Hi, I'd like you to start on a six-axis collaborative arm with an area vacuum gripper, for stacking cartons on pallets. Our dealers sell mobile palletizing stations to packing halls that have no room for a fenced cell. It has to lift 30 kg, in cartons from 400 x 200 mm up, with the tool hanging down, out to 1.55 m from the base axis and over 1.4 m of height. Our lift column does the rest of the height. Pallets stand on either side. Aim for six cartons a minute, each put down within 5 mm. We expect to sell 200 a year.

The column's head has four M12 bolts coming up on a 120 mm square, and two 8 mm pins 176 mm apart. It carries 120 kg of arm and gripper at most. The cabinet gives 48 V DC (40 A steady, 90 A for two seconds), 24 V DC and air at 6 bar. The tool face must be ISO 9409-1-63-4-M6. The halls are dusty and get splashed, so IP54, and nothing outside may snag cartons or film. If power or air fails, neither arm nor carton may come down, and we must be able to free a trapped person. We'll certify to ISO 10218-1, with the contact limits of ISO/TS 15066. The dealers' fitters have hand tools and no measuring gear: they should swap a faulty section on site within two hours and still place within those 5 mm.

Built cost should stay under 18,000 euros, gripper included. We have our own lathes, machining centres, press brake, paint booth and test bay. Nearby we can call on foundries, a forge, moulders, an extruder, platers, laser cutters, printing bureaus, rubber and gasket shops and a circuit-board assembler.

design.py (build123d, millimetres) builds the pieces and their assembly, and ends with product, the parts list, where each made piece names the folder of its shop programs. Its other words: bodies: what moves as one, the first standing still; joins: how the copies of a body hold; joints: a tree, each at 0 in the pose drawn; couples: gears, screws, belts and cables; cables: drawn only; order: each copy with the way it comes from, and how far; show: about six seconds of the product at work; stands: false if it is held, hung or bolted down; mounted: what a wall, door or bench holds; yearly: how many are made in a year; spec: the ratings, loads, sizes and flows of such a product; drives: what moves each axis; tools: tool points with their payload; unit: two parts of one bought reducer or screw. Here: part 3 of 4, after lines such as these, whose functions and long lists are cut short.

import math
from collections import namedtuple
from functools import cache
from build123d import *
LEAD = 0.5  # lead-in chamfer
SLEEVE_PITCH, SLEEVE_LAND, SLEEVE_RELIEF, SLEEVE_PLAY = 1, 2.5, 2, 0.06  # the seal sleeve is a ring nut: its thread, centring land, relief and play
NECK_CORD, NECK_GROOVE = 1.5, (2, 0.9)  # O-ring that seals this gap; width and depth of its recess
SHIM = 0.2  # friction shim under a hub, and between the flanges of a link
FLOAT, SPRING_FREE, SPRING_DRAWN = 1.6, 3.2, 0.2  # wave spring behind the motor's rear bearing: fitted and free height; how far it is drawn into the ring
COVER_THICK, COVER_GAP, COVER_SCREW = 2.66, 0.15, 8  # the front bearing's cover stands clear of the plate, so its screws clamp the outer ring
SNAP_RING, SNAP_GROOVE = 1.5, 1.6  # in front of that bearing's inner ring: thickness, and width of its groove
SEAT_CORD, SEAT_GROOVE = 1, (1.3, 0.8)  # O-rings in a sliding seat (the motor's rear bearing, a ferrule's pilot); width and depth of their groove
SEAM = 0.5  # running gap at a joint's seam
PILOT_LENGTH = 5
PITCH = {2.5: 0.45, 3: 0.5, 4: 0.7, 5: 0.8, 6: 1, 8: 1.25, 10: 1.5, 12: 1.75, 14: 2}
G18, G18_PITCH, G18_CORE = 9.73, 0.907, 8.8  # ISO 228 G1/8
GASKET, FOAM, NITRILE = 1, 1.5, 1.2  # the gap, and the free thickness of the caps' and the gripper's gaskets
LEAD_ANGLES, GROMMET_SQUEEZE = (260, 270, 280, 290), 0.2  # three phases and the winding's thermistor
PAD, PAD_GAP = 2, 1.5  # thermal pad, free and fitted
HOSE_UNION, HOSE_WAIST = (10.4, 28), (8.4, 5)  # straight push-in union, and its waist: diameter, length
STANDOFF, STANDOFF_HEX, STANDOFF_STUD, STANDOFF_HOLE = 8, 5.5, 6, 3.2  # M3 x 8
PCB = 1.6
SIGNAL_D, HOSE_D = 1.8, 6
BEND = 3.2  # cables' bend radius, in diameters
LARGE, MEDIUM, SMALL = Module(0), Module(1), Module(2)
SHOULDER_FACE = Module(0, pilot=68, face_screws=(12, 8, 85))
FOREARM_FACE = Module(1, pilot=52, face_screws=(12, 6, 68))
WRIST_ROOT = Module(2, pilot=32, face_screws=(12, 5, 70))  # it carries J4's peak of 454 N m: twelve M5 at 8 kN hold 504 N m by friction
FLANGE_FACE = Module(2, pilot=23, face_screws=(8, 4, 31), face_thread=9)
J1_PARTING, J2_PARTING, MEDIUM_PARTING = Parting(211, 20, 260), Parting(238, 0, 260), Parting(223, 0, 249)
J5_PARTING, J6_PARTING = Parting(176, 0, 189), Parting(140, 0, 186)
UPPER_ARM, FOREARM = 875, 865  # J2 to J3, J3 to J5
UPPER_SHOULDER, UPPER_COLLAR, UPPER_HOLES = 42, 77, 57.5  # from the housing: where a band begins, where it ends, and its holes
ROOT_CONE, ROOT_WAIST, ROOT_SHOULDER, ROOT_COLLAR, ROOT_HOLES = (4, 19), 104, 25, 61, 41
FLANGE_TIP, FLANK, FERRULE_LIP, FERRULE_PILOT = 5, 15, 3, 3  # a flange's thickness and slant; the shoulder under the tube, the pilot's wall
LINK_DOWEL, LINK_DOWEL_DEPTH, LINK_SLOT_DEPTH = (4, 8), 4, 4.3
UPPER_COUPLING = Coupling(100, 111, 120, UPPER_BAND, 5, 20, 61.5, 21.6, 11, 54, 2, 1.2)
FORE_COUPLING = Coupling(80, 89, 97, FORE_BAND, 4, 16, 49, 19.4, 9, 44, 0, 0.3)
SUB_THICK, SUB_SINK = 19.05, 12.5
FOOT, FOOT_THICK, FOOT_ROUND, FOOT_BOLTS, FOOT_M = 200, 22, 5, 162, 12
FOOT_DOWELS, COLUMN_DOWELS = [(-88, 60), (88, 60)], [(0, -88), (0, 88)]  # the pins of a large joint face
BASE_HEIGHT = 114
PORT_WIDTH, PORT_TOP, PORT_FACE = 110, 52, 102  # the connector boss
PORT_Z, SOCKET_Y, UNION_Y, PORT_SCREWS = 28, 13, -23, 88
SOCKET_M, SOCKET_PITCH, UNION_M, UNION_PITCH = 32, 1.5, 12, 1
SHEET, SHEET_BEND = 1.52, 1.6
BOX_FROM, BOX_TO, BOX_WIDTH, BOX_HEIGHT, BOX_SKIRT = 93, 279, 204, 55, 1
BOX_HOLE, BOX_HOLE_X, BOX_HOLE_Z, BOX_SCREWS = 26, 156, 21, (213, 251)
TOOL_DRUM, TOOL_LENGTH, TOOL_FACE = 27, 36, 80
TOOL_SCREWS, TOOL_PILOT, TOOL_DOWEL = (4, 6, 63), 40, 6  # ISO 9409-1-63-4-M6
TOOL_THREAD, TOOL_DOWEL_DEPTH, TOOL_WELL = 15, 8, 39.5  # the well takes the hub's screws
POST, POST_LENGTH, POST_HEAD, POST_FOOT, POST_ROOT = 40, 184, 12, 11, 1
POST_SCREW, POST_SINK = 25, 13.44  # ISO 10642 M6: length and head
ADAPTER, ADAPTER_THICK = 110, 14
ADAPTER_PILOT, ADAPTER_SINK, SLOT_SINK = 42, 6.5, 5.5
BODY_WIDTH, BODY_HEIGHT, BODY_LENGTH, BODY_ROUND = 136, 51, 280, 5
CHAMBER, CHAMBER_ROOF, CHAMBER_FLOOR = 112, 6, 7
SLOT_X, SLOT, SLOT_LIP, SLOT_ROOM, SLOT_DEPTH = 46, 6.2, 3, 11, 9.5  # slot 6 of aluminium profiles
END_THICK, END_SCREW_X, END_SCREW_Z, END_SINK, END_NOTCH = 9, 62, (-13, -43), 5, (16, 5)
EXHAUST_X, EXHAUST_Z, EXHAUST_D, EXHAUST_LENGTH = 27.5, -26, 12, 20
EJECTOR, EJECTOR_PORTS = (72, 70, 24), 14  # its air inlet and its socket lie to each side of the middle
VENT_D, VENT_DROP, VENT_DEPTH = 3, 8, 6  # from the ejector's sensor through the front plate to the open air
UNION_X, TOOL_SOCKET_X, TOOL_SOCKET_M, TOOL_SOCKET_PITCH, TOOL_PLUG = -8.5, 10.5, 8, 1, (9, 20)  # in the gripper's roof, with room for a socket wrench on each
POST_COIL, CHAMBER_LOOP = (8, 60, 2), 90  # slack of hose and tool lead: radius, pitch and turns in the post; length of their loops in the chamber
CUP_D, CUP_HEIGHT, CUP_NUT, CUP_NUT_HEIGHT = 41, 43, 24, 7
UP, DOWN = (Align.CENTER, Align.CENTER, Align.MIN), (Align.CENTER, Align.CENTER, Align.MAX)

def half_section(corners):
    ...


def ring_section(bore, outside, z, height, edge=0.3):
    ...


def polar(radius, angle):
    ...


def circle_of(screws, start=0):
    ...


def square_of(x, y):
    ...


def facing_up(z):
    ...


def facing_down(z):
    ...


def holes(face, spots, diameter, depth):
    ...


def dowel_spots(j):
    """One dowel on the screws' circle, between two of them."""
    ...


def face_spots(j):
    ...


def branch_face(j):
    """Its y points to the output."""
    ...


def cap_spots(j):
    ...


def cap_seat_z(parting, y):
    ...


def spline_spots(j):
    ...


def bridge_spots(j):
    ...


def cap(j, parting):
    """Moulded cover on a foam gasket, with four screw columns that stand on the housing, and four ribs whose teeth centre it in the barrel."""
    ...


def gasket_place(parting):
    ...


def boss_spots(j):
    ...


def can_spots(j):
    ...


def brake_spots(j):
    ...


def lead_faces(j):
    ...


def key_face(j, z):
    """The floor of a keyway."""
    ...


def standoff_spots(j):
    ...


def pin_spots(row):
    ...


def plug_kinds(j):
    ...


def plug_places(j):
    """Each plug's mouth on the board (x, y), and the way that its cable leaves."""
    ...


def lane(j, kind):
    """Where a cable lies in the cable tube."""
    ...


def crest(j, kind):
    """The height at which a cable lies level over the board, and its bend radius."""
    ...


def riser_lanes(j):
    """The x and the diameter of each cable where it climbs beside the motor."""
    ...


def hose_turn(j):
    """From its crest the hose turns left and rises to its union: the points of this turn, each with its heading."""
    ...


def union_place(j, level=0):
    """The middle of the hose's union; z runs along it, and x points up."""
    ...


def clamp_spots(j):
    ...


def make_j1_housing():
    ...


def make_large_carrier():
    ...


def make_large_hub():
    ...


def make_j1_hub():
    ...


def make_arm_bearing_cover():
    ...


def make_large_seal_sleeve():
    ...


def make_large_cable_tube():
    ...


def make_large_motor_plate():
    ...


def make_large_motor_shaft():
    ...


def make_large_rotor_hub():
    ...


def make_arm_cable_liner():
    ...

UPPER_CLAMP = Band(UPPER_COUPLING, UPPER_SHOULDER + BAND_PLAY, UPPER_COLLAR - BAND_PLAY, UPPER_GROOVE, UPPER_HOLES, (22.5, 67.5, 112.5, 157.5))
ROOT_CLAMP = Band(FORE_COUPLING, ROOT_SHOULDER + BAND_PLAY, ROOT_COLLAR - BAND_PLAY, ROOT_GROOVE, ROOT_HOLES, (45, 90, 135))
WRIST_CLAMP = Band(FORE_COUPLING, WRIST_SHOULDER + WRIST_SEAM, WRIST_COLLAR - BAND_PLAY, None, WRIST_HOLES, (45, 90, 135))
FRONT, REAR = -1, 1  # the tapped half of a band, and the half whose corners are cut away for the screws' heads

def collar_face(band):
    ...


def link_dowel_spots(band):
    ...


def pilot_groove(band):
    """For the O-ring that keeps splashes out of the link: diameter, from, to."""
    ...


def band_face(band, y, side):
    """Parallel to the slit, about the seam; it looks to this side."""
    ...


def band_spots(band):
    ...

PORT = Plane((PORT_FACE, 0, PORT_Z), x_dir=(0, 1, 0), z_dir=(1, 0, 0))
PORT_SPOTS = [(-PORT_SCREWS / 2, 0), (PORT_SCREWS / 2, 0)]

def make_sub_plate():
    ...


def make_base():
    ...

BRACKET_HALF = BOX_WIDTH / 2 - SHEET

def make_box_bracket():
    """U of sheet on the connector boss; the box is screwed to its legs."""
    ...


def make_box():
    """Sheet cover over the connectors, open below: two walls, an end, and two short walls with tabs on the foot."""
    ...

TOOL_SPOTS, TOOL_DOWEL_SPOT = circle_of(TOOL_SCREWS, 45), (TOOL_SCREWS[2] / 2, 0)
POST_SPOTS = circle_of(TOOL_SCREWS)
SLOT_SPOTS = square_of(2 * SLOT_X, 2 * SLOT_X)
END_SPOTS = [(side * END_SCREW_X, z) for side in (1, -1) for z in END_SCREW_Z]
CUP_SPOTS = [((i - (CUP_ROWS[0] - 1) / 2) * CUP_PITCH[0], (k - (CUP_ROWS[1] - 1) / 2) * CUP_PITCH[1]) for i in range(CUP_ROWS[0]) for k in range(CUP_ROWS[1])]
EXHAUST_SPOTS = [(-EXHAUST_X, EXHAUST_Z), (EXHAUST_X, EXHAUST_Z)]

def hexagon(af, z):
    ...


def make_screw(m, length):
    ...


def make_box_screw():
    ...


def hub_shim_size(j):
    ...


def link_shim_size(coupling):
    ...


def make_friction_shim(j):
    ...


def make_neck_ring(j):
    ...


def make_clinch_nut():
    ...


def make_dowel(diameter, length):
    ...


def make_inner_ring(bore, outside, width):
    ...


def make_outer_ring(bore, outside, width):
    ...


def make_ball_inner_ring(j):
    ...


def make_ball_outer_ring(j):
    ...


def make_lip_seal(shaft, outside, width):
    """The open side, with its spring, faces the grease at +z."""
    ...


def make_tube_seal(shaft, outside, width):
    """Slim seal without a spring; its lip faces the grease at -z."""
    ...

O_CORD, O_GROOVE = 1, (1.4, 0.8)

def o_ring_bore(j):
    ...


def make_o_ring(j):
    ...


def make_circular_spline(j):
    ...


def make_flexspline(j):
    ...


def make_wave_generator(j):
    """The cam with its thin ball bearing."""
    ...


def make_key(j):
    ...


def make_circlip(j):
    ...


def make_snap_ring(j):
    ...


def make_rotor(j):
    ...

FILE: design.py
@cache
def make_encoder_reader(j):
    """A ring of board with a sensor over each magnetic ring."""
    with BuildPart() as reader:
        revolve(ring_section(j.tube[1] + 3, j.standoff_circle + 8, 0, PCB, 0.1), Axis.Z)
        holes(facing_up(PCB), standoff_spots(j), STANDOFF_HOLE, PCB)
        with Locations(((j.ring[1] + j.ring[2]) / 4, 0), (0, (j.tube[1] + j.ring[1]) / 4 + 1)):
            Box(3, 3, 0.6, align=DOWN)
    return reader.part


@cache
def make_standoff():
    with BuildPart() as post:
        extrude(hexagon(STANDOFF_HEX, 0), amount=STANDOFF)
        Cylinder(1.5, STANDOFF_STUD, align=DOWN)
        holes(facing_up(STANDOFF), [(0, 0)], 3, STANDOFF_STUD)
    return post.part


@cache
def make_plug(kind):
    """A keyed plug latched in its angled board socket; the cable leaves at the origin, toward +x."""
    width, length, height = kind.body
    with BuildPart() as plug:
        with Locations((-length, 0, 0)):
            Box(0.65 * length, width, height, align=(Align.MIN, Align.CENTER, Align.MIN))
        with Locations((0, 0, 0.6)):
            Box(0.35 * length, width - 1.2, height - 1.2, align=(Align.MAX, Align.CENTER, Align.MIN))
        with Locations((-0.1 * length, kind.key * width, height - 0.6)):
            Box(0.5 * length, 0.25 * width, 1.4, align=(Align.MAX, Align.CENTER, Align.MIN))
        for row in kind.rows:
            with Locations(*[(x, y, 1) for x, y in pin_spots(row)]):
                Cylinder(row[2] / 2 - 0.15, 2 * PCB + 1, align=DOWN)
    return plug.part


SOCKET_THREAD, UNION_THREAD, UNION_HEIGHT = 14, 8, 16


@cache
def make_base_socket():
    with BuildPart() as body:
        revolve(half_section([(0, -SOCKET_THREAD), (SOCKET_M, -SOCKET_THREAD, 1), (SOCKET_M, 0), (36, 0), (36, 3), (30, 3), (30, 14), (35, 14), (35, 32, 1), (31, 32), (31, 16), (0, 16)]), Axis.Z)
        extrude(hexagon(32, 3), amount=7)
        with Locations((0, 0, 16)):
            with PolarLocations(7, 2):
                Cylinder(3, 13, align=UP)
            with GridLocations(4, 20, 3, 2):
                Cylinder(0.5, 10, align=UP)
    return body.part


@cache
def make_tool_socket():
    """Sealed feed-through with the tool lead's plug in it."""
    diameter, length = TOOL_PLUG
    with BuildPart() as body:
        revolve(half_section([(0, -CHAMBER_ROOF), (TOOL_SOCKET_M, -CHAMBER_ROOF, LEAD), (TOOL_SOCKET_M, 0), (diameter, 0), (diameter, length, 1.5), (0, length)]), Axis.Z)
        extrude(hexagon(10, 0), amount=4)
    return body.part


@cache
def make_air_union():
    """Takes a 6 mm hose at each end."""
    with BuildPart() as union:
        extrude(hexagon(14, 0), amount=5)
        revolve(half_section([(0, -UNION_THREAD), (UNION_M, -UNION_THREAD, LEAD), (UNION_M, UNION_HEIGHT - 3), (9, UNION_HEIGHT - 3), (9, UNION_HEIGHT - 1.5), (UNION_M, UNION_HEIGHT - 1.5),
                              (UNION_M, UNION_HEIGHT), (0, UNION_HEIGHT)]), Axis.Z)
        Hole(HOSE_D / 2)
    return union.part


EXHAUST_THREAD = END_THICK + GASKET + 7


@cache
def make_exhaust():
    with BuildPart() as silencer:
        extrude(hexagon(EXHAUST_D, 0), amount=5)
        revolve(half_section([(0, -EXHAUST_THREAD), (G18, -EXHAUST_THREAD, LEAD), (G18, 0), (EXHAUST_D - 1.5, 0), (EXHAUST_D - 1.5, EXHAUST_LENGTH - 4), (EXHAUST_D, EXHAUST_LENGTH - 4),
                              (EXHAUST_D, EXHAUST_LENGTH, LEAD), (0, EXHAUST_LENGTH)]), Axis.Z)
        Hole(3)
    return silencer.part


@cache
def make_ejector():
    """Twin multistage ejector with its valves and sensor; z = 0 is the face with its exhaust ports and the sensor's reference port."""
    width, length, height = EJECTOR
    with BuildPart() as block:
        with BuildSketch():
            RectangleRounded(width, height, 4)
        extrude(amount=-length)
        ports = [(x, 0) for x, _ in EXHAUST_SPOTS]
        holes(facing_up(0), ports, G18, 9)
        holes(facing_up(0), ports, 6, length - 8)
        holes(facing_up(0), [(0, -VENT_DROP)], VENT_D, VENT_DEPTH)
        holes(facing_down(-length), [(-EJECTOR_PORTS, 0)], HOSE_D, 14)
        with Locations((EJECTOR_PORTS, 0, -length)):
            Cylinder(TOOL_PLUG[0] / 2, TOOL_PLUG[1], align=DOWN)
        holes(Plane.YZ.offset(EXHAUST_X), [(0, 11 - length)], 4, 2 * EXHAUST_X)
        holes(Plane.ZX.offset(height / 2), [(-length / 2, x) for x, _ in ports], 6, height / 2)
    return block.part


@cache
def make_slot_nut():
    with BuildPart() as nut:
        with BuildSketch(Plane.XZ):
            with BuildLine():
                Polyline((-5, 0), (-5, -3.2), (-3.5, -5), (3.5, -5), (5, -3.2), (5, 0), (2.95, 0), (2.95, 0.9), (-2.95, 0.9), (-2.95, 0), close=True)
            make_face()
        extrude(amount=8.5, both=True)
        Hole(2.5)
    return nut.part

@cache
def make_cup_stem():
    with BuildPart() as stem:
        extrude(hexagon(CUP_NUT, 0), amount=-CUP_NUT_HEIGHT)
        Cylinder(G18 / 2, CHAMBER_FLOOR, align=UP)
        Cylinder(7, CUP_NUT_HEIGHT + 14, align=DOWN)
        with Locations((0, 0, -CUP_NUT_HEIGHT - 14)):
            Cone(7, 10, 3, align=DOWN)
        Hole(2)
    return stem.part


@cache
def make_cup():
    """Bellows cup with a thick head, one fold and a lip; its top is z = 0."""
    with BuildPart() as cup:
        revolve(half_section([(14, 0), (CUP_D, 0, 2.5), (CUP_D, -19), (26, -26), (CUP_D - 2, -31), (CUP_D - 2, -32), (27, -36), (CUP_D, 1 - CUP_HEIGHT), (CUP_D, -CUP_HEIGHT),
                              (CUP_D - 3, -CUP_HEIGHT), (22, -36), (33, -31.5), (21, -26), (CUP_D - 5, -18), (CUP_D - 5, -14), (14, -14)]), Axis.Z)
    return cup.part


# ================================================================ where everything stands
X, Y, Z = Vector(1, 0, 0), Vector(0, 1, 0), Vector(0, 0, 1)
LINKS = ("base", "shoulder", "upper arm", "elbow", "forearm", "wrist", "tool")
PLACES, BODIES, JOINS = {}, {link: [] for link in LINKS}, []


def fit(name, body, *places):
    """Gives a piece further copies on a body, and returns their names."""
    known = PLACES.setdefault(name, [])
    copies = [f"{name}-{len(known) + k + 1}" for k in range(len(places))]
    known += places
    BODIES.setdefault(body, []).extend(copies)
    return copies


def screws(m, length, body, place, spots):
    return fit(f"Screw M{m}x{length}", body, *[place * Pos(x, y) for x, y in spots])


def join(copies, host, how):
    JOINS.extend([copy, host[0], how] for copy in copies)


def put(copies, way=None, travel=None):
    return {"put": copies} if way is None else {"put": copies, "from": way, "travel": travel}


def built(name, steps, way, travel):
    """A group that is built aside, and then put in."""
    return [{"group": name, "steps": steps}, put([f"@{name}"], way, travel)]


def z_at(z):
    return Pos(0, 0, z)


FLIP = Rot(180, 0, 0)


class Joint:
    """A joint module. centre: where its axis meets its branch's axis; cap, branch: the ways that these point;
    root: its branch's face, if not the usual one; tapped_hub: its output face, if the hub's screws come from the link's side."""

    def __init__(self, number, size, centre, cap, branch, parting, ratio, speed, mark, root=None, tapped_hub=None):
        self.name, self.size, self.centre, self.up, self.parting, self.ratio, self.speed, self.mark = f"J{number}", size, centre, cap, parting, ratio, speed, mark
        self.root, self.output, self.tapped_hub = root or size, tapped_hub or size, tapped_hub
        self.frame = Plane(centre - cap * size.rise, x_dir=branch.cross(cap), z_dir=cap)
        self.at, self.face = self.frame.location, self.frame.location * branch_face(size).location
        self.parent, self.child, self.rotor = LINKS[number - 1], LINKS[number], f"J{number} rotor"
        self.carried = number <= 2  # J1 and J2 turn with their own housings
        self.fixed, self.driven = (self.child, self.parent) if self.carried else (self.parent, self.child)
        self.family = "Wrist" if size.name == "Small" else "Arm"
        self.own = "Medium" if size is MEDIUM else self.name
        self.shared = self.name if size is LARGE else size.name
        self.brake = self.name if number == 4 else self.shared
        self.hub_name = f"{self.name if tapped_hub else size.name} hub"
        self.shim_name = f"{size.name if self.output is size else self.name} friction shim"

    def point(self, x, y, z):
        return self.frame.from_local_coords((x, y, z))

    def way(self, x, y, z):
        return self.point(x, y, z) - self.frame.origin


BASE_AT = z_at(SUB_THICK)
SHOULDER = Vector(0, 0, SUB_THICK + BASE_HEIGHT + LARGE.rise)
ARM_ROOT = SHOULDER + Y * (LARGE.branch + LARGE.rise)
ELBOW = ARM_ROOT + Z * UPPER_ARM
FORE_ROOT = ELBOW - Y * (MEDIUM.rise + MEDIUM.branch)
WRIST = FORE_ROOT + X * FOREARM
HAND = WRIST + Y * (SMALL.rise + SMALL.branch)
J1 = Joint(1, LARGE, SHOULDER, Z, Y, J1_PARTING, ratio=100, speed=180, mark=270, tapped_hub=LARGE)
J2 = Joint(2, LARGE, ARM_ROOT, Y, Z, J2_PARTING, ratio=160, speed=120, mark=0, root=SHOULDER_FACE)
J3 = Joint(3, MEDIUM, ELBOW, Y, -Z, MEDIUM_PARTING, ratio=160, speed=150, mark=0)
J4 = Joint(4, MEDIUM, FORE_ROOT, -X, Y, MEDIUM_PARTING, ratio=80, speed=210, mark=0, tapped_hub=FOREARM_FACE)
J5 = Joint(5, SMALL, WRIST, -Y, -X, J5_PARTING, ratio=160, speed=180, mark=0, root=WRIST_ROOT)
J6 = Joint(6, SMALL, HAND, Z, -Y, J6_PARTING, ratio=80, speed=210, mark=90, tapped_hub=FLANGE_FACE)
JOINTS = (J1, J2, J3, J4, J5, J6)
TOOL_AT = Pos(J6.frame.origin)
POST_AT = TOOL_AT * z_at(-TOOL_LENGTH)
GRIPPER_TOP = POST_AT * z_at(-POST_LENGTH - ADAPTER_THICK)
GRIPPER_AT = GRIPPER_TOP * Rot(90, 0, 0)
DRIVEN_FACE = {J1: BASE_AT * z_at(BASE_HEIGHT), J2: J1.face, J3: J4.face, J4: J4.at, J5: J6.face, J6: TOOL_AT}


def fit_dowels(j, body, face, host):
    pins = fit(f"Dowel {j.dowel[0]}x{j.dowel[1]}", body, *[face * Pos(x, y, -j.dowel_depth) for x, y in dowel_spots(j)])
    join(pins, host, "press")
    return put(pins, Plane(face).z_dir, 20)


def fit_face(joint, host):
    """Dowel and friction shim on the face that a hub drives."""
    out = DRIVEN_FACE[joint]
    return [fit_dowels(joint.output, joint.driven, out, host), put(fit(joint.shim_name, joint.driven, out), joint.up, 20)]


def fit_bearing(name, inner_body, outer_body, place):
    return fit(f"{name} inner ring", inner_body, place), fit(f"{name} outer ring", outer_body, place)


def fit_housing(joint):
    """The empty housing with its output bearing and hub."""
    j, at, out, up, size = joint.size, joint.at, DRIVEN_FACE[joint], joint.up, joint.size.name
    joint.housing = fit(f"{joint.own} housing", joint.fixed, at)
    neck = fit(f"{size} carrier", joint.fixed, at * Rot(0, 0, joint.mark))
    inner, outer = fit_bearing(f"{size} output bearing", joint.driven, joint.fixed, at * z_at(j.roller_z))
    seal = fit(f"{size} output seal", joint.fixed, at * z_at(j.seal_z))
    joint.hub = fit(joint.hub_name, joint.driven, out)
    sleeve = fit(f"{size} seal sleeve", joint.driven, out)
    ring = fit(f"{size} neck ring", joint.fixed, at * z_at((j.carrier_top - NECK_GROOVE[1] + j.front) / 2))
    liner = fit(f"{joint.family} cable liner", joint.driven, out)
    bolts = screws(j.carrier_screws[1], j.carrier_screw[0], joint.fixed, at * z_at(j.carrier_seat) * FLIP, circle_of(j.carrier_screws, 15))
    join(seal, neck, "press")
    join(inner, joint.hub, "press")
    join(liner, joint.hub, "snap")
    return [put(joint.hub), put(inner + outer, -up, 45), put(neck, -up, 45), put(seal, -up, 25), put(sleeve, -up, 35), put(liner, -up, 35),
            put(ring, up, 20), put(joint.housing, up, 30), put(bolts, -up, 50)]


def fit_rotor(joint):
    """Shaft, rotor, bearings, motor plate and wave generator, built aside."""
    j, at, up, size, family = joint.size, joint.at, joint.up, joint.size.name, joint.family
    joint.shaft = fit(f"{size} motor shaft", joint.rotor, at)
    joint.magnets = fit(f"{size} rotor", joint.rotor, at)
    front, rear = [fit_bearing(f"{family} motor bearing", joint.rotor, joint.fixed, at * z_at(z)) for z in (j.ball_z, j.rear_ball_z)]
    steady = fit_bearing(f"{family} tube bearing", joint.driven, joint.rotor, at * z_at(j.shaft_top - j.tube_bearing[2]))
    tube_seal = fit(f"{family} tube seal", joint.rotor, at * z_at(j.nose_z))
    plate, cover = fit(f"{size} motor plate", joint.fixed, at), fit(f"{family} bearing cover", joint.fixed, at * z_at(j.plate_top))
    cover_bolts = screws(j.cover_screws[1], COVER_SCREW, joint.fixed, at * z_at(j.plate_top + COVER_THICK), circle_of(j.cover_screws))
    snap_ring = fit(f"{family} snap ring", joint.rotor, at * z_at(j.ball_z - SNAP_RING))
    seal = fit(f"{family} shaft seal", joint.fixed, at * z_at(j.plate_z + j.shaft_seal[2]) * FLIP)
    key, joint.brake_key = [fit(f"{family} key", joint.rotor, at * key_face(j, z).location) for z in j.key_z]
    joint.wave = fit(f"{joint.name} wave generator", joint.rotor, at)
    clip = fit(f"{family} circlip", joint.rotor, at * z_at(j.wave_z - j.circlip[2]))
    hub = fit(f"{size} rotor hub", joint.rotor, at) if j.rotor_lip else []
    join(hub, joint.shaft, "glue")
    join(joint.magnets, hub or joint.shaft, "glue")
    join(front[0] + rear[0] + tube_seal + steady[1], joint.shaft, "press")
    join(seal, plate, "press")
    joint.tube_ring = steady[0]
    plate_steps = [put(plate), put(front[0] + front[1], up, 20), put(cover, up, 20), put(cover_bolts, up, 20)]
    return [put(joint.shaft), *[put([ring], up, 120) for ring in hub + joint.magnets], put(rear[0] + rear[1], up, 50), put(tube_seal, -up, 10), put(steady[0] + steady[1], up, 10),
            *built(f"{joint.name} motor plate", plate_steps, -up, 70), put(snap_ring, -up, 45), put(seal, -up, 45), put(key, joint.way(1, 0, 0), 10),
            put(joint.wave, -up, 35), put(clip, -up, 15)]


def plug_names(family):
    return {"branch": f"{family} power plug", "tube": f"{family} power plug", "motor": f"{family} motor plug", "encoder": "Signal plug", "brake": "Brake plug"}


def fit_drive(joint):
    """All that goes in from the cap's side."""
    j, at, out, up, size, family, fixed = joint.size, joint.at, DRIVEN_FACE[joint], joint.up, joint.size.name, joint.family, joint.fixed
    clear, rotor_steps = joint.parting.top, fit_rotor(joint)
    sunk = O_GROOVE[1] - O_CORD / 2
    low_ring, high_ring = [fit(f"{size} O-ring", fixed, at * z_at(z)) for z in (j.spline_z + sunk, j.spline_top - sunk)]
    spline = fit(f"{joint.name} circular spline", fixed, at)
    joint.cup = fit(f"{joint.name} flexspline", joint.driven, out)
    cup_bolts = screws(j.boss_screws[1], j.boss_screw, joint.driven, out * z_at(j.hub_top + j.boss[2]), boss_spots(j))
    tube = fit(f"{size} cable tube", joint.driven, out)
    spline_bolts = screws(j.spline_screws[1], j.spline_screw[0], fixed, at * z_at(j.spline_seat), spline_spots(j))
    can, joint.stator = fit(f"{size} motor can", fixed, at), fit(f"{size} stator", fixed, at)
    spring = fit(f"{family} wave spring", fixed, at * z_at(j.rear_ball_z + j.ball[2]))
    creep_ring = fit(f"{family} bearing O-ring", fixed, at * z_at(j.creep_z + SEAT_GROOVE[0] / 2))
    can_bolts = screws(j.can_screws[1], j.can_screw, fixed, at * z_at(j.can_z + j.can[2]), can_spots(j))
    grommets = fit(f"{family} lead grommet", fixed, *[at * face.location for face in lead_faces(j)])
    bridge, pad = fit(f"{size} heat bridge", fixed, at), fit(f"{size} thermal pad", fixed, at * Pos(0, -j.bridge_front, j.bridge_top))
    bridge_bolts = screws(*j.bridge_screws[:2], fixed, at * z_at(j.ledge[0] + j.bridge_foot), bridge_spots(j))
    brake = fit(f"{joint.brake} brake body", fixed, at * z_at(j.brake_z)) + fit(f"{joint.brake} brake disc", joint.rotor, at * z_at(j.brake_z))
    brake_bolts = screws(j.brake_screws[1], j.brake_screw, fixed, at * z_at(j.brake_top), brake_spots(j))
    motor_ring = fit(f"{family} motor encoder ring", joint.rotor, at * z_at(j.brake_top))
    output_ring = fit(f"{family} output encoder ring", joint.driven, out * z_at(j.shaft_top + SEAM))
    posts = fit("Standoff", fixed, *[at * Pos(x, y, j.brake_top) for x, y in standoff_spots(j)])
    guide, clamp = fit(f"{size} cable guide", fixed, at), fit(f"{family} cable clamp", fixed, at * z_at(j.clamp_z))
    clamp_bolts = fit(f"{family} clamp screw", fixed, *[at * Pos(x, y, j.clamp_z + j.clamp[1]) for x, y in clamp_spots(j)])
    reader = fit(f"{family} encoder reader", fixed, at * z_at(j.reader_z))
    board = fit(f"{family} drive board", fixed, at * z_at(j.board_z))
    plugs = [copy for use, (x, y, angle) in plug_places(j).items() for copy in fit(plug_names(family)[use], fixed, at * Pos(x, y, j.board_top) * Rot(0, 0, angle))]
    board_bolts = screws(3, 16, fixed, at * z_at(j.board_top), standoff_spots(j))
    union = fit("Hose union", fixed, at * union_place(j).location)
    join(tube, joint.hub, "glue")
    join(grommets, can, "press")
    join(pad, bridge, "glue")
    join(union, clamp, "snap")
    join(joint.stator, can, "glue")
    # These rings sit in a retaining compound of low strength, and can be drawn off.
    join(joint.tube_ring + output_ring, tube, "glue")
    join(motor_ring, joint.shaft, "glue")
    join(plugs, board, "solder")
    stator_steps = [put(can), put(spring, -up, 100), put(creep_ring, -up, 100), put(joint.stator, -up, 80),
                    *[put([copy], joint.way(*polar(1, angle), 0), 10) for copy, angle in zip(grommets, LEAD_ANGLES)]]
    return [*built(f"{joint.name} spline", [put(spline), put(low_ring, -up, 5), put(high_ring, up, 5)], up, clear), put(joint.cup, up, clear), put(cup_bolts, up, clear), put(tube, up, clear),
            *built(f"{joint.name} rotor", rotor_steps, up, clear), put(spline_bolts, up, clear), *built(f"{joint.name} stator", stator_steps, up, clear), put(can_bolts, up, clear),
            {"put": joint.brake_key, "path": [joint.way(8, 0, 0), up * 100]}, put(brake, up, 100), put(brake_bolts, up, 100), put(motor_ring, up, 80), put(output_ring, up, 80),
            put(posts, up, 80), put(reader, up, 80), put(guide, up, 80), put(bridge, up, 100), put(bridge_bolts, up, 100), put(pad, up, 80),
            *built(f"{joint.name} board", [put(board), put(plugs, up, 20)], up, 80), put(board_bolts, up, 80), put(clamp, up, 80), put(clamp_bolts, up, 80), put(union, up, 80)]


def fit_pair(first, second):
    """Two axes on the bench. The first is built as a module of its own, with a tapped hub; the second's hub is screwed to its branch before the gear goes in."""
    j, up = second.size, second.up
    steps = [*fit_housing(first), *fit_drive(first), *fit_face(second, first.housing), *built(second.name, fit_housing(second), up, 40)]
    bolts = screws(j.face_screws[1], j.hub_screw, second.driven, DRIVEN_FACE[second] * z_at(j.hub_seat), face_spots(j))
    return [*steps, put(bolts, up, second.parting.top), *fit_drive(second)]


def fit_output(joint, link, *more):
    """The piece on a tapped hub: it comes off from outside, and bares the output seal, while the joint stays shut."""
    j = joint.output
    steps = built(f"{joint.name} output", [put(link), *fit_face(joint, link), *more], -joint.up, 40)
    bolts = screws(j.face_screws[1], j.collar_screw, joint.driven, DRIVEN_FACE[joint] * z_at(-j.collar_floor) * FLIP, face_spots(j))
    return [*steps, put(bolts, -joint.up, 120)]


def fit_cap(joint):
    j = joint.size
    gasket = fit(f"{joint.shared} gasket", joint.fixed, joint.at * gasket_place(joint.parting))
    cover = fit(f"{joint.own} cap", joint.fixed, joint.at)
    seats = [joint.at * Pos(x, y, cap_seat_z(joint.parting, y)) for x, y in cap_spots(j)]
    bolts, rings = [fit(f"{joint.family} {name}", joint.fixed, *seats) for name in ("cap screw", "cap screw ring")]
    return [put(gasket, joint.up, 120), put(cover, joint.up, 120), *[put(list(pair), joint.up, 120) for pair in zip(bolts, rings)]]


def fit_collar(name, joint, shimmed=False):
    j, out = joint.root, joint.way(0, 1, 0)
    pins, collar = fit_dowels(j, joint.fixed, joint.face, joint.housing), fit(name, joint.fixed, joint.face)
    bolts = screws(j.face_screws[1], j.collar_screw, joint.fixed, joint.face * z_at(j.collar_floor), face_spots(j))
    shims = [put(fit(joint.shim_name, joint.fixed, joint.face), out, 20)] if shimmed else []
    return collar, [pins, *shims, put(collar, out, 40), put(bolts, out, 120)]


def fit_link_face(band, body, place, collar):
    """Dowel and friction shim on a collar's flange."""
    face, out = place * collar_face(band).location, Plane(place).z_dir
    pin = fit(f"Dowel {LINK_DOWEL[0]}x{LINK_DOWEL[1]}", body, *[face * Pos(x, y, -LINK_DOWEL_DEPTH) for x, y in link_dowel_spots(band)])
    join(pin, collar, "press")
    return [put(pin, out, 15), put(fit(f"{body.capitalize()} friction shim", body, face), out, 15)]


def fit_band(name, band, body, place, flanges, turn=0):
    """The halves close from both sides, and their screws are drawn up evenly. turn: of the slit about the upright, from the xz plane."""
    axis, rear = Plane(place), Vector(polar(1, 90 - turn))
    at, c = Plane(axis.origin, x_dir=rear.cross(axis.z_dir), z_dir=axis.z_dir).location, band.coupling
    halves = [fit(f"{name} {side} band", body, at) for side in ("front", "rear")]
    bolts = screws(c.m, c.screw, body, at * band_face(band, c.seat, REAR).location, band_spots(band))
    for flange in flanges:
        join(halves[0] + halves[1], flange, "clamp")
    return [put(halves[0], -rear, c.band), put(halves[1], rear, c.band), put(bolts, rear, c.band / 2)]


def fit_link(body, tube, near, far, way, ends):
    """A tube and its ferrules, bonded aside in a jig. ends: the band and the place of each."""
    rings = [fit(f"{body.capitalize()} pilot ring", body, place * z_at(sum(pilot_groove(band)[1:]) / 2)) for band, place in ends]
    join(near + far, tube, "glue")
    return built(f"{body} link", [put(tube), put(near, -way, 60), put(far, way, 60), put(rings[0], -way, 10), put(rings[1], way, 10)], way, 60)


def fit_base(shoulder):
    """shoulder: the steps that build the drum with J1 and J2."""
    plate = fit("Sub-plate", "base", Pos())
    bolts = screws(FOOT_M, 25, "base", z_at(SUB_SINK) * FLIP, square_of(FOOT_BOLTS, FOOT_BOLTS))
    pins = fit("Dowel 8x20", "base", *[BASE_AT * Pos(x, y, -LARGE.dowel_depth) for x, y in FOOT_DOWELS])
    join(pins, plate, "press")
    port = BASE_AT * PORT.location
    socket, union = fit("Base socket", "base", port * Pos(SOCKET_Y, 0)), fit("Air union", "base", port * Pos(UNION_Y, 0))
    bracket, box = fit("Box bracket", "base", BASE_AT), fit("Box", "base", BASE_AT)
    bracket_bolts = screws(5, 10, "base", port * z_at(SHEET), PORT_SPOTS)
    nuts, box_bolts = {}, {}
    for side in (1, -1):
        nuts[side] = fit("Clinch nut", "base", *[BASE_AT * Pos(x, side * (BRACKET_HALF - SHEET), BOX_HOLE_Z) * Rot(90 * side, 0, 0) for x in BOX_SCREWS])
        box_bolts[side] = fit("Box screw", "base", *[BASE_AT * Pos(x, side * BOX_WIDTH / 2, BOX_HOLE_Z) * Rot(-90 * side, 0, 0) for x in BOX_SCREWS])
        join(nuts[side], bracket, "press")
    return [put(plate), put(pins, Z, 20), *built("shoulder unit", shoulder, Z, 20), put(bolts, -Z, 40), *built("bracket", [put(bracket), put(nuts[1], -Y, 10), put(nuts[-1], Y, 10)], X, 40),
            put(bracket_bolts, X, 30), put(socket + union, X, 30), {"put": box, "path": [Z * (BOX_HEIGHT + 5), X * FOOT]}, put(box_bolts[1], Y, 15), put(box_bolts[-1], -Y, 15)]


def fit_gripper():
    post, adapter = fit("Post", "tool", POST_AT), fit("Adapter plate", "tool", GRIPPER_TOP)
    post_bolts = fit("Post screw", "tool", *[POST_AT * Pos(x, y, -POST_HEAD) * FLIP for x, y in TOOL_SPOTS])
    adapter_bolts = screws(TOOL_SCREWS[1], 16, "tool", GRIPPER_TOP * z_at(ADAPTER_SINK) * FLIP, POST_SPOTS)
    body = fit("Gripper body", "tool", GRIPPER_AT)
    union, socket = [fit(name, "tool", GRIPPER_TOP * Pos(x, 0) * Rot(0, 0, 30)) for name, x in (("Air union", UNION_X), ("Tool socket", TOOL_SOCKET_X))]
    nuts = fit("Slot nut", "tool", *[GRIPPER_TOP * Pos(x, y, -SLOT_LIP) for x, y in SLOT_SPOTS])
    slot_bolts = screws(5, 16, "tool", GRIPPER_TOP * z_at(ADAPTER_THICK - SLOT_SINK), SLOT_SPOTS)
    stems = fit("Cup stem", "tool", *[GRIPPER_TOP * Pos(x, y, -BODY_HEIGHT) for x, y in CUP_SPOTS])
    cups = fit("Cup", "tool", *[GRIPPER_TOP * Pos(x, y, -BODY_HEIGHT - CUP_NUT_HEIGHT) for x, y in CUP_SPOTS])
    # Union and socket go in with their hose and lead on. These reach 150 out of the front opening and are plugged into the ejector there;
    # their loops are drawn back through the rear opening, which is shut last.
    steps = [put(body), put(union, Z, 20), put(socket, Z, 30), put(nuts[:2], Y, 120), put(nuts[2:], -Y, 120), *[put(list(pair), -Z, 20) for pair in zip(stems, cups)]]
    for name, turn, way in (("Front", 0, -Y), ("Rear", 180, Y)):
        end = GRIPPER_AT * Rot(0, turn, 0) * z_at(BODY_LENGTH / 2 + GASKET)
        plate = fit(f"{name} end plate", "tool", end)
        gasket = fit("End gasket", "tool", end * z_at(-NITRILE))
        if name == "Front":
            ejector = fit("Ejector", "tool", end * Pos(0, EXHAUST_Z, -GASKET))
            exhausts = fit("Exhaust", "tool", *[end * Pos(x, y, END_THICK) for x, y in EXHAUST_SPOTS])
            steps += built("ejector", [put(plate), put(gasket, -way, 10), put(ejector, -way, 20), put(exhausts, way, 30)], way, 90)
        else:
            steps += [put(gasket, way, 10), put(plate, way, 20)]
        steps.append(put(screws(4, 16, "tool", end * z_at(END_THICK - END_SINK), END_SPOTS), way, 30))
    from_aside = [{"put": [bolt], "path": [-Z * 30, Vector(spot) * 2]} for bolt, spot in zip(post_bolts, TOOL_SPOTS)]
    return [put(post, -Z, 20), *from_aside, put(adapter, -Z, 20), put(adapter_bolts, -Z, 30), *built("gripper", steps, -Z, 30), put(slot_bolts, Z, 30)]


def fit_robot():
    """Places every copy, in the order in which the arm is put together. Shoulder, elbow and wrist are units of two axes each:
    they are built, run and calibrated on the bench, and go on and come off whole, at the bands."""
    root_at = J4.at * FLIP
    shoulder = [*fit_pair(J1, J2), *fit_output(J1, fit("Base", "base", BASE_AT))]
    low_collar, steps = fit_collar("Shoulder collar", J2)
    shoulder += steps + fit_link_face(UPPER_CLAMP, "upper arm", J2.face, low_collar)

    root = fit("Root collar", "forearm", root_at)
    elbow = [*fit_pair(J4, J3), *fit_output(J4, root), *fit_link_face(ROOT_CLAMP, "forearm", root_at, root)]
    high_collar, steps = fit_collar("Elbow collar", J3, shimmed=True)  # with the arm upright this face carries J1's torque
    elbow += steps + fit_link_face(UPPER_CLAMP, "upper arm", J3.face, high_collar)

    flange, pin = fit("Tool flange", "tool", TOOL_AT), fit("Dowel 6x16", "tool", POST_AT * Pos(*TOOL_DOWEL_SPOT, -TOOL_DOWEL_DEPTH))
    join(pin, flange, "press")
    wrist = [*fit_pair(J6, J5), *fit_output(J6, flange, put(pin, -Z, 15))]
    wrist_collar, steps = fit_collar("Wrist collar", J5)
    wrist += steps + fit_link_face(WRIST_CLAMP, "forearm", J5.face, wrist_collar)

    order, turn = fit_base(shoulder), UPPER_CLAMP.holes[0]
    tube = fit("Upper tube", "upper arm", J2.face * z_at(UPPER_COLLAR + FERRULE_LIP))
    low, high = [fit("Upper ferrule", "upper arm", joint.face) for joint in (J2, J3)]
    order += [*fit_link("upper arm", tube, low, high, Z, [(UPPER_CLAMP, J2.face), (UPPER_CLAMP, J3.face)]),
              *fit_band("Upper", UPPER_CLAMP, "upper arm", J2.face, (low_collar, low), turn),
              *built("elbow unit", elbow, Z, 60), *fit_band("Upper", UPPER_CLAMP, "upper arm", J3.face, (high_collar, high), turn)]
    tube = fit("Forearm tube", "forearm", root_at * z_at(ROOT_COLLAR + FERRULE_LIP))
    near, far = fit("Root ferrule", "forearm", root_at), fit("Wrist ferrule", "forearm", J5.face)
    order += [*fit_link("forearm", tube, near, far, X, [(ROOT_CLAMP, root_at), (WRIST_CLAMP, J5.face)]),
              *fit_band("Root", ROOT_CLAMP, "forearm", root_at, (root, near)),
              *built("wrist unit", wrist, X, 60), *fit_band("Wrist", WRIST_CLAMP, "forearm", J5.face, (wrist_collar, far))]
    return order + fit_gripper() + [step for joint in JOINTS for step in fit_cap(joint)]


ORDER = fit_robot()


# ================================================================ harness
def station(joint, body, point, way):
    return [body, joint.point(*point), joint.way(*way)]


def turned_round(stations):
    return [[body, point, -way] for body, point, way in stations[::-1]]


def through_tube(joint, kind):
    """From the hub's mouth up the cable tube and under the clamp, to its plug or the hose's union."""
    j, fixed = joint.size, joint.fixed
    (x, y), (z, r) = lane(j, kind), crest(j, kind)
    if kind == "air":
        end = [((x, y, z - r), (0, 0, 1)), *hose_turn(j)]
    else:
        end = [((x, y, z - r), (0, 0, 1)), ((x - r, y, z), (-1, 0, 0))]
    return [station(joint, joint.driven, (x, y, low), (0, 0, 1)) for low in (-PILOT_LENGTH, j.hub_end)] + [station(joint, fixed, *point) for point in end]


def through_branch(joint, kind, before=None):
    """From the branch up beside the motor, to its plug or the hose's union. before: the joint whose hub stands on this branch."""
    j, fixed = joint.size, joint.fixed
    z, r = crest(j, kind)
    x = riser_lanes(j)[kind][0]
    end = [((x, j.branch_plug, z), -Y)]
    if kind == "air":
        union = union_place(j).offset(HOSE_UNION[1] / 2)
        z = union.origin.Z
        toward = (union.origin - Vector(x, j.riser, z)).normalized()
        end = [(Vector(x, j.riser, z) + toward * r, toward), (union.origin, -union.z_dir)]
    mouth = joint.frame.to_local_coords(before.point(*lane(before.size, kind), 0)) if before else Vector(x, 0, j.rise)
    start = [] if before else [station(joint, fixed, (mouth.X, j.branch + j.collar_floor, mouth.Z), (0, -1, 0))]
    return [*start, station(joint, fixed, (mouth.X, j.riser + r, mouth.Z), (0, -1, 0)), station(joint, fixed, (mouth.X, j.riser, mouth.Z + r), (0, 0, 1)),
            station(joint, fixed, (x, j.riser, z - r), (0, 0, 1)), *[station(joint, fixed, *point) for point in end]]


def from_base(kind):
    (x, y), r = lane(LARGE, kind), crest(LARGE, kind)[1]
    start = (PORT_FACE - UNION_THREAD, UNION_Y) if kind == "air" else (PORT_FACE - SOCKET_THREAD, SOCKET_Y + (-3 if kind == "power" else 4))
    z = SUB_THICK + PORT_Z
    return [["base", Vector(*start, z), -X], ["base", Vector(start[0] - 10, start[1], z), -X], ["base", Vector(x + r, y, z), -X], ["base", Vector(x, y, z + r), Z]]


def spans(kind):
    """The six lengths from the base to J1, and from each joint to the next."""
    return [from_base(kind) + through_tube(J1, kind),
            turned_round(through_branch(J1, kind, J2)) + through_tube(J2, kind),
            turned_round(through_branch(J2, kind)) + through_branch(J3, kind),
            turned_round(through_tube(J3, kind)) + through_branch(J4, kind, J3),
            turned_round(through_tube(J4, kind)) + through_branch(J5, kind),
            turned_round(through_tube(J5, kind)) + through_branch(J6, kind, J5)]


def joint_leads(joint):
    """Motor phases and thermistor, brake coil and encoder, each to its plug on the board."""
    j, leads = joint.size, []
    (_, y, _), z, r = plug_places(j)["motor"], j.board_top + j.plug[2] / 2, BEND * j.phase_d
    wires = [(x, j.phase_d, "orange plastic") for _, x in pin_spots(j.motor_plug.rows[0])] + [(j.plug_pins[1] + (j.phase_d + SIGNAL_D) / 2, SIGNAL_D, "white plastic")]
    for angle, (x, diameter, finish) in zip(LEAD_ANGLES, wires):
        points = [((*polar(radius, angle), j.lead_z), (*polar(1, angle), 0)) for radius in (j.stator[0] / 2 - 2.5, j.can[0] / 2 + 1)]
        points += [((x, y, j.lead_z), (0, -1, 0)), ((x, y - r, j.lead_z + r), (0, 0, 1)), ((x, y - r, z - r), (0, 0, 1)), ((x, y, z), (0, 1, 0))]
        leads.append({"d": diameter, "finish": finish, "through": [station(joint, joint.fixed, *p) for p in points]})
    for use, radius, low in (("brake", j.brake[0] / 2, j.brake_top - 4), ("encoder", j.standoff_circle / 2 + 4, j.reader_z + PCB / 2)):
        (x, y, _), z, r = plug_places(j)[use], j.board_top + plug_kinds(j)[use].body[2] / 2, BEND * SIGNAL_D
        start = math.sqrt(radius**2 - y**2)
        out = max(x, start + 1)
        points = [((start, y, low), (1, 0, 0)), ((out, y, low), (1, 0, 0)), ((out + r, y, low + r), (0, 0, 1)), ((out + r, y, z - r), (0, 0, 1)), ((x, y, z), (-1, 0, 0))]
        leads.append({"d": SIGNAL_D, "finish": "red plastic" if use == "brake" else "grey plastic", "through": [station(joint, joint.fixed, *p) for p in points]})
    return leads


def down_post(kind, x, end):
    """From J6 to the gripper's roof. The coil gives 35 of slack: lowered by that on its four slot screws, the gripper is unplugged."""
    (radius, pitch, turns), top, start = POST_COIL, GRIPPER_TOP.position, 90 + math.copysign(90, x)
    high = (TOOL_AT.position.Z - top.Z + TOOL_PLUG[1] + pitch * (turns + 0.25)) / 2
    coil = [["tool", top + Vector(*polar(radius, start + angle), high - pitch * angle / 360), Vector(*polar(radius, start + angle + 90), -pitch / math.tau).normalized()]
            for angle in range(0, 360 * turns + 91, 90)]
    return turned_round(through_tube(J6, kind)) + coil + [["tool", top + Vector(x, 0, end), -Z]]


def chamber_loop(x, start, end):
    """From the gripper's roof to the rear, and round to the ejector."""
    top, r, side = GRIPPER_TOP.position, BEND * HOSE_D, math.copysign(1, x)
    level = [(x, start - EXHAUST_Z, Y), (x, CHAMBER_LOOP, Y), (x + side * r, CHAMBER_LOOP + r, X * side), (x + 2 * side * r, CHAMBER_LOOP, -Y),
             (side * EJECTOR_PORTS, EJECTOR[1] - BODY_LENGTH / 2 + end, -Y)]
    return [["tool", top + Vector(x, 0, start), -Z]] + [["tool", top + Vector(across, along, EXHAUST_Z), way] for across, along, way in level]


def harness():
    cables = []
    for kind, finish in (("power", "black rubber"), ("bus", "violet plastic")):
        cables += [{"d": getattr(joint.size, f"{kind}_d"), "finish": finish, "through": span} for joint, span in zip(JOINTS, spans(kind))]
    tool_lead = (down_post("bus", TOOL_SOCKET_X, TOOL_PLUG[1]), chamber_loop(TOOL_SOCKET_X, -CHAMBER_ROOF, TOOL_PLUG[1]))
    cables += [{"d": SMALL.bus_d, "finish": "violet plastic", "through": way} for way in tool_lead]
    hoses = (*spans("air"), down_post("air", UNION_X, UNION_HEIGHT), chamber_loop(UNION_X, -UNION_THREAD, 0))
    return cables + [{"d": HOSE_D, "finish": "blue plastic", "through": way} for way in hoses] + [lead for joint in JOINTS for lead in joint_leads(joint)]


# ================================================================ list of pieces
WHITE, BLACK, GRAPHITE, SILVER = "#e4e4e4 paint", "#1d1d1f paint", "#2c2c2e paint", "#c8c8c8 paint"
BLACK_ANODISED = "#1d1d1f anodised aluminium"
AL, STRONG, CAST, NBR = "aluminium 6061-T6", "aluminium 7075-T6", "aluminium A356", "rubber NBR"  # the castings come from the foundry heat treated to T6
GEAR_GRAMS = {"Large": (1600, 520, 1080), "Medium": (820, 300, 580), "Small": (210, 85, 125)}  # circular spline, flexspline, wave generator
GEAR_TORQUE = {J1: (866, 1274), J2: (1096, 1534), J3: (586, 841), J4: (369, 675), J5: (140, 229), J6: (113, 178)}  # largest average and repeated peak, N m
MOTOR_TORQUE = {"Large": (11, 15), "Medium": (5.4, 8.1), "Small": (1.37, 2.2)}  # continuous, and at the drive's current limit, N m; scaled from stock sizes
MOTOR_WATTS = {"Large": 2000, "Medium": 1000, "Small": 400}
MOTOR_GRAMS = {"Large": (1920, 830), "Medium": (1070, 430), "Small": (290, 112)}  # stator, rotor
ROLLER_GRAMS = {"Large": (700, 860), "Medium": (320, 430), "Small": (113, 157)}
BRAKE_TORQUE = {J1: 3, J2: 9, J3: 4, J4: 2.5, J5: 1.1, J6: 1.1}  # N m; springs that hold the stretched arm, and are too light to throw the carton off the cups
BRAKE_GRAMS = {"Large": (1250, 190), "Medium": (980, 160), "Small": (330, 70)}  # body, disc
EFFICIENCY = {80: 0.7, 100: 0.7, 160: 0.65}  # of a reducer, by its ratio


def made(name, material, finish, **more):
    return {name: {"folder": name.lower().replace(" ", "_").replace("-", "_"), "material": material, "finish": finish, **more}}


def bought(name, title, material, finish, grams, **more):
    return {name: {"bought": title, "material": material, "finish": finish, "grams": grams, **more}}


def thread(male, d, pitch, start, end, x=0, y=0):
    return {"male": male, "d": d, "pitch": pitch, "from": [x, y, start], "to": [x, y, end]}


def by(sizes):
    return " x ".join(f"{size:g}" for size in sizes)


def bearing_rings(name, title, grams):
    return bought(f"{name} inner ring", title, "bearing steel", "ground steel", grams[0]) | bought(f"{name} outer ring", title, "bearing steel", "ground steel", grams[1])


def shim(name, size):
    bore, outside, thick = size
    return bought(name, f"diamond-coated friction shim {by(size)}", "spring steel", "nickel", round(0.005 * (outside**2 - bore**2) * thick, 1))

def joint_pieces(joint):
    j, size, family, wrist = joint.size, joint.size.name, joint.family, joint.family == "Wrist"
    gear = f"strain wave reducer, high-torque hollow cup set {j.gear}, {joint.ratio} to 1, {GEAR_TORQUE[joint][0]} N m largest average, {GEAR_TORQUE[joint][1]} N m peak"
    motor = f"frameless servo motor {by(j.stator[::2])}, bore {j.rotor_bore}, 48 V, {MOTOR_TORQUE[size][0]} N m, {MOTOR_WATTS[size]} W, with thermistor"
    brake = f"spring-applied brake, slim, {BRAKE_TORQUE[joint]} N m, 24 V, bore {j.nose}, {by(j.brake)}"
    encoder = f"dual absolute magnetic encoder {j.ring[2]}, rings and reader, 19 bit, 3.3 V"
    pieces = made(f"{joint.own} housing", CAST, WHITE) | made(f"{joint.own} cap", "PC-ABS", "#2b2b2b plastic") | made(f"{joint.shared} gasket", "foam", "black rubber")
    pieces |= made(f"{size} carrier", AL, WHITE) | made(f"{size} motor shaft", "alloy steel 42CrMo4", "blackened steel") | made(f"{family} drive board", "FR4", "green")
    pieces |= made(f"{family} cable liner", "acetal (POM)", "white plastic")
    pieces |= made(f"{size} cable guide", "PA12", "white plastic") | made(f"{family} cable clamp", "PA12", "white plastic")
    pieces |= made(joint.hub_name, STRONG, "aluminium", threads=[thread(True, j.sleeve_thread, SLEEVE_PITCH, SHIM, j.thread_top)])
    pieces |= made(f"{size} seal sleeve", STRONG, "aluminium", threads=[thread(False, j.sleeve_thread, SLEEVE_PITCH, SEAM, j.sleeve_step)])
    for name in (f"{size} cable tube", f"{size} motor plate", f"{size} motor can", f"{size} heat bridge", f"{family} bearing cover"):
        pieces |= made(name, AL, "aluminium")
    if j.rotor_lip:
        pieces |= made(f"{size} rotor hub", AL, "aluminium")
    cap_screw = f"sealing socket screw M{j.cap_m} x {j.cap_screw}, with a captive O-ring"
    pieces |= bought(f"{family} cap screw", cap_screw, "steel", "blackened steel", 0.9 if wrist else 2.2, threads=[thread(True, j.cap_m, PITCH[j.cap_m], 0, -j.cap_screw)])
    pieces |= bought(f"{family} cap screw ring", cap_screw, NBR, "black rubber", 0.01)
    pieces |= bought(f"{family} lead grommet", f"flanged sleeve grommet for a {j.grommet[1]} mm hole, bore {j.grommet[0]}", "silicone rubber", "black rubber", 0.05 if wrist else 0.2)
    pieces |= bought(f"{size} thermal pad", f"thermal gap pad, ultra-soft, self-adhesive on one side, 3 W/m K, {by((*j.bridge, PAD))}", "silicone rubber", "grey rubber", round(math.prod(j.bridge) * PAD * 0.003, 1))
    for name, grams in zip(("circular spline", "flexspline", "wave generator"), GEAR_GRAMS[size]):
        pieces |= bought(f"{joint.name} {name}", gear, "alloy steel", "bright steel", grams)
    pieces |= bought(f"{size} stator", motor, "laminated steel, potted copper", "copper", MOTOR_GRAMS[size][0])
    pieces |= bought(f"{size} rotor", motor, "steel ring with neodymium magnets", "nickel", MOTOR_GRAMS[size][1])
    pieces |= bearing_rings(f"{size} output bearing", f"crossed roller bearing {by(j.roller)}", ROLLER_GRAMS[size])
    pieces |= bearing_rings(f"{family} motor bearing", f"thin section ball bearing {6806 if wrist else 6810}-2RS, {by(j.ball)}, clearance C3", (10, 14) if wrist else (22, 30))
    pieces |= bearing_rings(f"{family} tube bearing", f"thin section ball bearing {6702 if wrist else 6706}-2RS, {by(j.tube_bearing)}", (1.6, 2) if wrist else (3, 4))
    pieces |= bought(f"{size} output seal", f"rotary shaft seal {by(j.output_seal)}, type A, nbr", "rubber", "black rubber", 22 if wrist else 75)
    pieces |= bought(f"{family} shaft seal", f"rotary shaft seal {by(j.shaft_seal)}, type A, fkm", "rubber", "black rubber", 10 if wrist else 19)
    pieces |= bought(f"{family} tube seal", f"slim rotary shaft seal {by(j.tube_bearing)}, without spring, nbr", "rubber", "black rubber", 1.5 if wrist else 3)
    pieces |= bought(f"{size} neck ring", f"O-ring {j.roller[1]} x {NECK_CORD}, nbr", "rubber", "black rubber", 0.6 if wrist else 1)
    pieces |= shim(joint.shim_name, hub_shim_size(joint.output))
    pieces |= bought(f"{family} snap ring", f"plain snap ring for shafts SW {j.ball[0]} x {SNAP_RING}", "spring steel", "blackened steel", 2.5 if wrist else 4.5, flexible=True)
    pieces |= bought(f"{family} wave spring", f"wave spring washer {by(j.spring[:3])}, {SPRING_FREE} free, {55 if wrist else 80} N at {FLOAT}", "spring steel", "blackened steel",
                     1.1 if wrist else 2.1, flexible=True)
    pieces |= bought(f"{family} bearing O-ring", f"O-ring {j.ball[1]} x {SEAT_CORD}, fkm", "rubber", "black rubber", 0.3)
    d, length = j.clamp_screws
    pieces |= bought(f"{family} clamp screw", f"thread-forming pan head screw for plastics {d} x {length}", "steel", "zinc steel", 0.4 if wrist else 1,
                     threads=[thread(True, d, -round(0.45 * d, 1), 0, -length)])
    pieces |= bought(f"{size} O-ring", f"O-ring {o_ring_bore(j)} x {O_CORD}, nbr", "rubber", "black rubber", 0.4)
    pieces |= bought(f"{family} key", f"parallel key DIN 6885 A {by((j.key[0], *j.key[:2]))}", "steel C45", "bright steel", 1.1 if wrist else 3.6)
    pieces |= bought(f"{family} circlip", f"shaft circlip DIN 471 {j.nose} x {j.circlip[2]}", "spring steel", "blackened steel", 1.8 if wrist else 7.2, flexible=True)
    pieces |= bought(f"{joint.brake} brake body", brake, "mild steel S235", "zinc steel", BRAKE_GRAMS[size][0],
                     threads=[thread(False, 3, 0.5, j.brake[1], j.brake[1] - STANDOFF_STUD - 1, x, y) for x, y in standoff_spots(j)])
    pieces |= bought(f"{joint.brake} brake disc", brake, "steel hub with linings", "dark grey steel", BRAKE_GRAMS[size][1])
    pieces |= bought(f"{family} motor encoder ring", encoder, "steel with a magnetic track", "blackened steel", 35 if wrist else 70)
    pieces |= bought(f"{family} output encoder ring", encoder, "steel with a magnetic track", "blackened steel", 8 if wrist else 19)
    pieces |= bought(f"{family} encoder reader", encoder, "glass-epoxy board", "blue plastic", 11 if wrist else 22)
    plug = f"keyed latching plug with cable clamp, and angled board socket, three power poles of {30 if wrist else 90} A"
    pieces |= bought(f"{family} power plug", f"{plug} and six signal poles, key A", "PA66 with brass contacts", "yellow plastic", 4 if wrist else 22)
    return pieces | bought(f"{family} motor plug", f"{plug} and two signal poles, key B", "PA66 with brass contacts", "orange plastic", 4 if wrist else 21)


PIECES = {name: entry for joint in JOINTS for name, entry in joint_pieces(joint).items()}
PIECES |= made("Sub-plate", "mild steel S235", SILVER) | made("Base", CAST, WHITE) | made("Box bracket", "steel DC01", "zinc steel") | made("Box", "steel DC01", "#2b2b2b paint")
for piece in ("Shoulder collar", "Elbow collar", "Root collar", "Wrist collar", "Upper ferrule", "Root ferrule", "Wrist ferrule"):
    PIECES |= made(piece, AL, BLACK)
for piece in ("Upper", "Root", "Wrist"):
    PIECES |= made(f"{piece} front band", STRONG, BLACK_ANODISED) | made(f"{piece} rear band", STRONG, BLACK_ANODISED)
PIECES |= made("Upper tube", AL, GRAPHITE) | made("Forearm tube", AL, GRAPHITE)
PIECES |= made("Tool flange", AL, "anodised aluminium") | made("Post", AL, "anodised aluminium") | made("Adapter plate", AL, "anodised aluminium")
PIECES |= made("Gripper body", "aluminium 6063-T6", "anodised aluminium") | made("End gasket", NBR, "black rubber")
PIECES |= made("Front end plate", AL, "#a3232b paint") | made("Rear end plate", AL, "#a3232b paint")
PIECES |= {name: {"bought": name.replace("Screw", "ISO4762"), "finish": "blackened steel"} for name in PLACES if name.startswith("Screw")}
PIECES |= {name: {"bought": name.replace("Dowel", "ISO2338")} for name in PLACES if name.startswith("Dowel")}
for link, flanges in (("Upper arm", UPPER_COUPLING), ("Forearm", FORE_COUPLING)):
    PIECES |= shim(f"{link} friction shim", link_shim_size(flanges))
    PIECES |= bought(f"{link} pilot ring", f"O-ring {flanges.bore - 2 * SEAT_CORD} x {SEAT_CORD}, nbr", "rubber", "black rubber", 0.3)
PIECES |= {"Box screw": {"bought": "ISO7380 M3x8", "finish": "blackened steel"}, "Clinch nut": {"bought": "CLINCH M3"}}
PIECES |= {"Post screw": {"bought": f"ISO10642 M{TOOL_SCREWS[1]}x{POST_SCREW}"}}
PIECES |= bought("Standoff", "hexagon standoff M3 x 8, male and female", "brass", "nickel", 1.6,
                 threads=[thread(True, 3, 0.5, 0, -STANDOFF_STUD), thread(False, 3, 0.5, STANDOFF, STANDOFF - STANDOFF_STUD)])
PIECES |= bought("Signal plug", "keyed plug and angled board socket, 7 poles, 1.25 mm pitch, 1 A", "PA66 with tinned contacts", "white plastic", 0.6)
PIECES |= bought("Brake plug", "keyed plug and angled board socket, 2 poles, 2 mm pitch, 2 A", "PA66 with tinned contacts", "red plastic", 0.4)
PIECES |= bought("Base socket", "circular connector, two power contacts of 100 A and six of 5 A, M32 x 1.5 thread with O-ring", "brass", "nickel", 140, threads=[thread(True, SOCKET_M, SOCKET_PITCH, 0, -SOCKET_THREAD)])
PIECES |= bought("Air union", "push-in bulkhead union M12 x 1 with sealing ring, 6 mm tube, 10 bar", "brass", "nickel", 15, threads=[thread(True, UNION_M, UNION_PITCH, 0, -UNION_THREAD)])
PIECES |= bought("Hose union", "straight push-in union, 6 mm tube, 10 bar", "PBT", "white plastic", 4)
PIECES |= bought("Exhaust", "exhaust silencer G1/8, long thread", "acetal", "black plastic", 4, threads=[thread(True, G18, G18_PITCH, 0, -EXHAUST_THREAD)])
PIECES |= bought("Tool socket", "sealed M8 feed-through socket with snap-in plug, 4 poles, 3 A", "brass", "nickel", 8,
                 threads=[thread(True, TOOL_SOCKET_M, TOOL_SOCKET_PITCH, 0, -CHAMBER_ROOF)])
EJECTOR_UNIT = ("compact multistage vacuum ejector, 300 l/min of suction for 150 l/min of air at 4 bar, with filter, non-return valve, vacuum sensor with a piped reference port, "
                "normally open suction valve and blow-off valve, 24 V 3 W, CANopen")
PIECES |= bought("Ejector", EJECTOR_UNIT, "acetal and aluminium", "grey plastic", 230,
                 threads=[thread(False, G18, G18_PITCH, 0, -9, x) for x, _ in EXHAUST_SPOTS])
PIECES |= bought("Slot nut", "T-slot nut for profile, slot 6, M5, steel", "mild steel", "zinc steel", 6.4, threads=[thread(False, 5, 0.8, 0.9, -5)])
CUP = "carton suction cup 41 mm, one fold, 42 N at 0.6 bar, G1/8 stem with sealing ring and self-closing valve"
PIECES |= bought("Cup stem", CUP, "aluminium", "black plastic", 15, threads=[thread(True, G18, G18_PITCH, 0, CHAMBER_FLOOR)])
PIECES |= bought("Cup", CUP, "silicone rubber", "#1f4a9a rubber", 26, flexible=True)
AXES = {J1: Z, J2: Y, J3: Y, J4: X, J5: Y, J6: Z}

if __name__ == "__main__":
    assembly = Compound(children=[
        *[place * make_sub_plate() for place in PLACES["Sub-plate"]],  # Sub-plate
        *[place * make_base() for place in PLACES["Base"]],  # Base
        *[place * make_screw(12, 25) for place in PLACES["Screw M12x25"]],  # Screw M12x25
        *[place * make_dowel(8, 20) for place in PLACES["Dowel 8x20"]],  # Dowel 8x20
        *[place * make_base_socket() for place in PLACES["Base socket"]],  # Base socket
        *[place * make_air_union() for place in PLACES["Air union"]],  # Air union
        *[place * make_box_bracket() for place in PLACES["Box bracket"]],  # Box bracket
        *[place * make_box() for place in PLACES["Box"]],  # Box
        *[place * make_screw(5, 10) for place in PLACES["Screw M5x10"]],  # Screw M5x10
        *[place * make_clinch_nut() for place in PLACES["Clinch nut"]],  # Clinch nut
        *[place * make_box_screw() for place in PLACES["Box screw"]],  # Box screw
        *[place * make_friction_shim(LARGE) for place in PLACES["Large friction shim"]],  # Large friction shim
        *[place * make_j1_housing() for place in PLACES["J1 housing"]],  # J1 housing
        *[place * make_large_carrier() for place in PLACES["Large carrier"]],  # Large carrier
        *[place * make_inner_ring(*LARGE.roller) for place in PLACES["Large output bearing inner ring"]],  # Large output bearing inner ring
        *[place * make_outer_ring(*LARGE.roller) for place in PLACES["Large output bearing outer ring"]],  # Large output bearing outer ring
        *[place * make_lip_seal(*LARGE.output_seal) for place in PLACES["Large output seal"]],  # Large output seal
        *[place * make_large_hub() for place in PLACES["Large hub"]],  # Large hub
        *[place * make_j1_hub() for place in PLACES["J1 hub"]],  # J1 hub
        *[place * make_large_seal_sleeve() for place in PLACES["Large seal sleeve"]],  # Large seal sleeve
        *[place * make_neck_ring(LARGE) for place in PLACES["Large neck ring"]],  # Large neck ring
        *[place * make_arm_cable_liner() for place in PLACES["Arm cable liner"]],  # Arm cable liner
        *[place * make_screw(6, 30) for place in PLACES["Screw M6x30"]],  # Screw M6x30
        *[place * make_large_motor_shaft() for place in PLACES["Large motor shaft"]],  # Large motor shaft
        *[place * make_rotor(LARGE) for place in PLACES["Large rotor"]],  # Large rotor
        *[place * make_ball_inner_ring(LARGE) for place in PLACES["Arm motor bearing inner ring"]],  # Arm motor bearing inner ring
        *[place * make_ball_outer_ring(LARGE) for place in PLACES["Arm motor bearing outer ring"]],  # Arm motor bearing outer ring
        *[place * make_inner_ring(*LARGE.tube_bearing) for place in PLACES["Arm tube bearing inner ring"]],  # Arm tube bearing inner ring
        *[place * make_outer_ring(*LARGE.tube_bearing) for place in PLACES["Arm tube bearing outer ring"]],  # Arm tube bearing outer ring
        *[place * make_tube_seal(*LARGE.tube_bearing) for place in PLACES["Arm tube seal"]],  # Arm tube seal
        *[place * make_large_motor_plate() for place in PLACES["Large motor plate"]],  # Large motor plate
        *[place * make_arm_bearing_cover() for place in PLACES["Arm bearing cover"]],  # Arm bearing cover
        *[place * make_screw(2.5, 8) for place in PLACES["Screw M2.5x8"]],  # Screw M2.5x8
        *[place * make_snap_ring(LARGE) for place in PLACES["Arm snap ring"]],  # Arm snap ring
        *[place * make_lip_seal(*LARGE.shaft_seal) for place in PLACES["Arm shaft seal"]],  # Arm shaft seal
        *[place * make_key(LARGE) for place in PLACES["Arm key"]],  # Arm key
        *[place * make_wave_generator(LARGE) for place in PLACES["J1 wave generator"]],  # J1 wave generator
        *[place * make_circlip(LARGE) for place in PLACES["Arm circlip"]],  # Arm circlip
        *[place * make_large_rotor_hub() for place in PLACES["Large rotor hub"]],  # Large rotor hub
        *[place * make_screw(8, 40) for place in PLACES["Screw M8x40"]],  # Screw M8x40
        *[place * make_o_ring(LARGE) for place in PLACES["Large O-ring"]],  # Large O-ring
        *[place * make_circular_spline(LARGE) for place in PLACES["J1 circular spline"]],  # J1 circular spline
        *[place * make_flexspline(LARGE) for place in PLACES["J1 flexspline"]],  # J1 flexspline
        *[place * make_screw(14, 25) for place in PLACES["Screw M14x25"]],  # Screw M14x25
        *[place * make_large_cable_tube() for place in PLACES["Large cable tube"]],  # Large cable tube
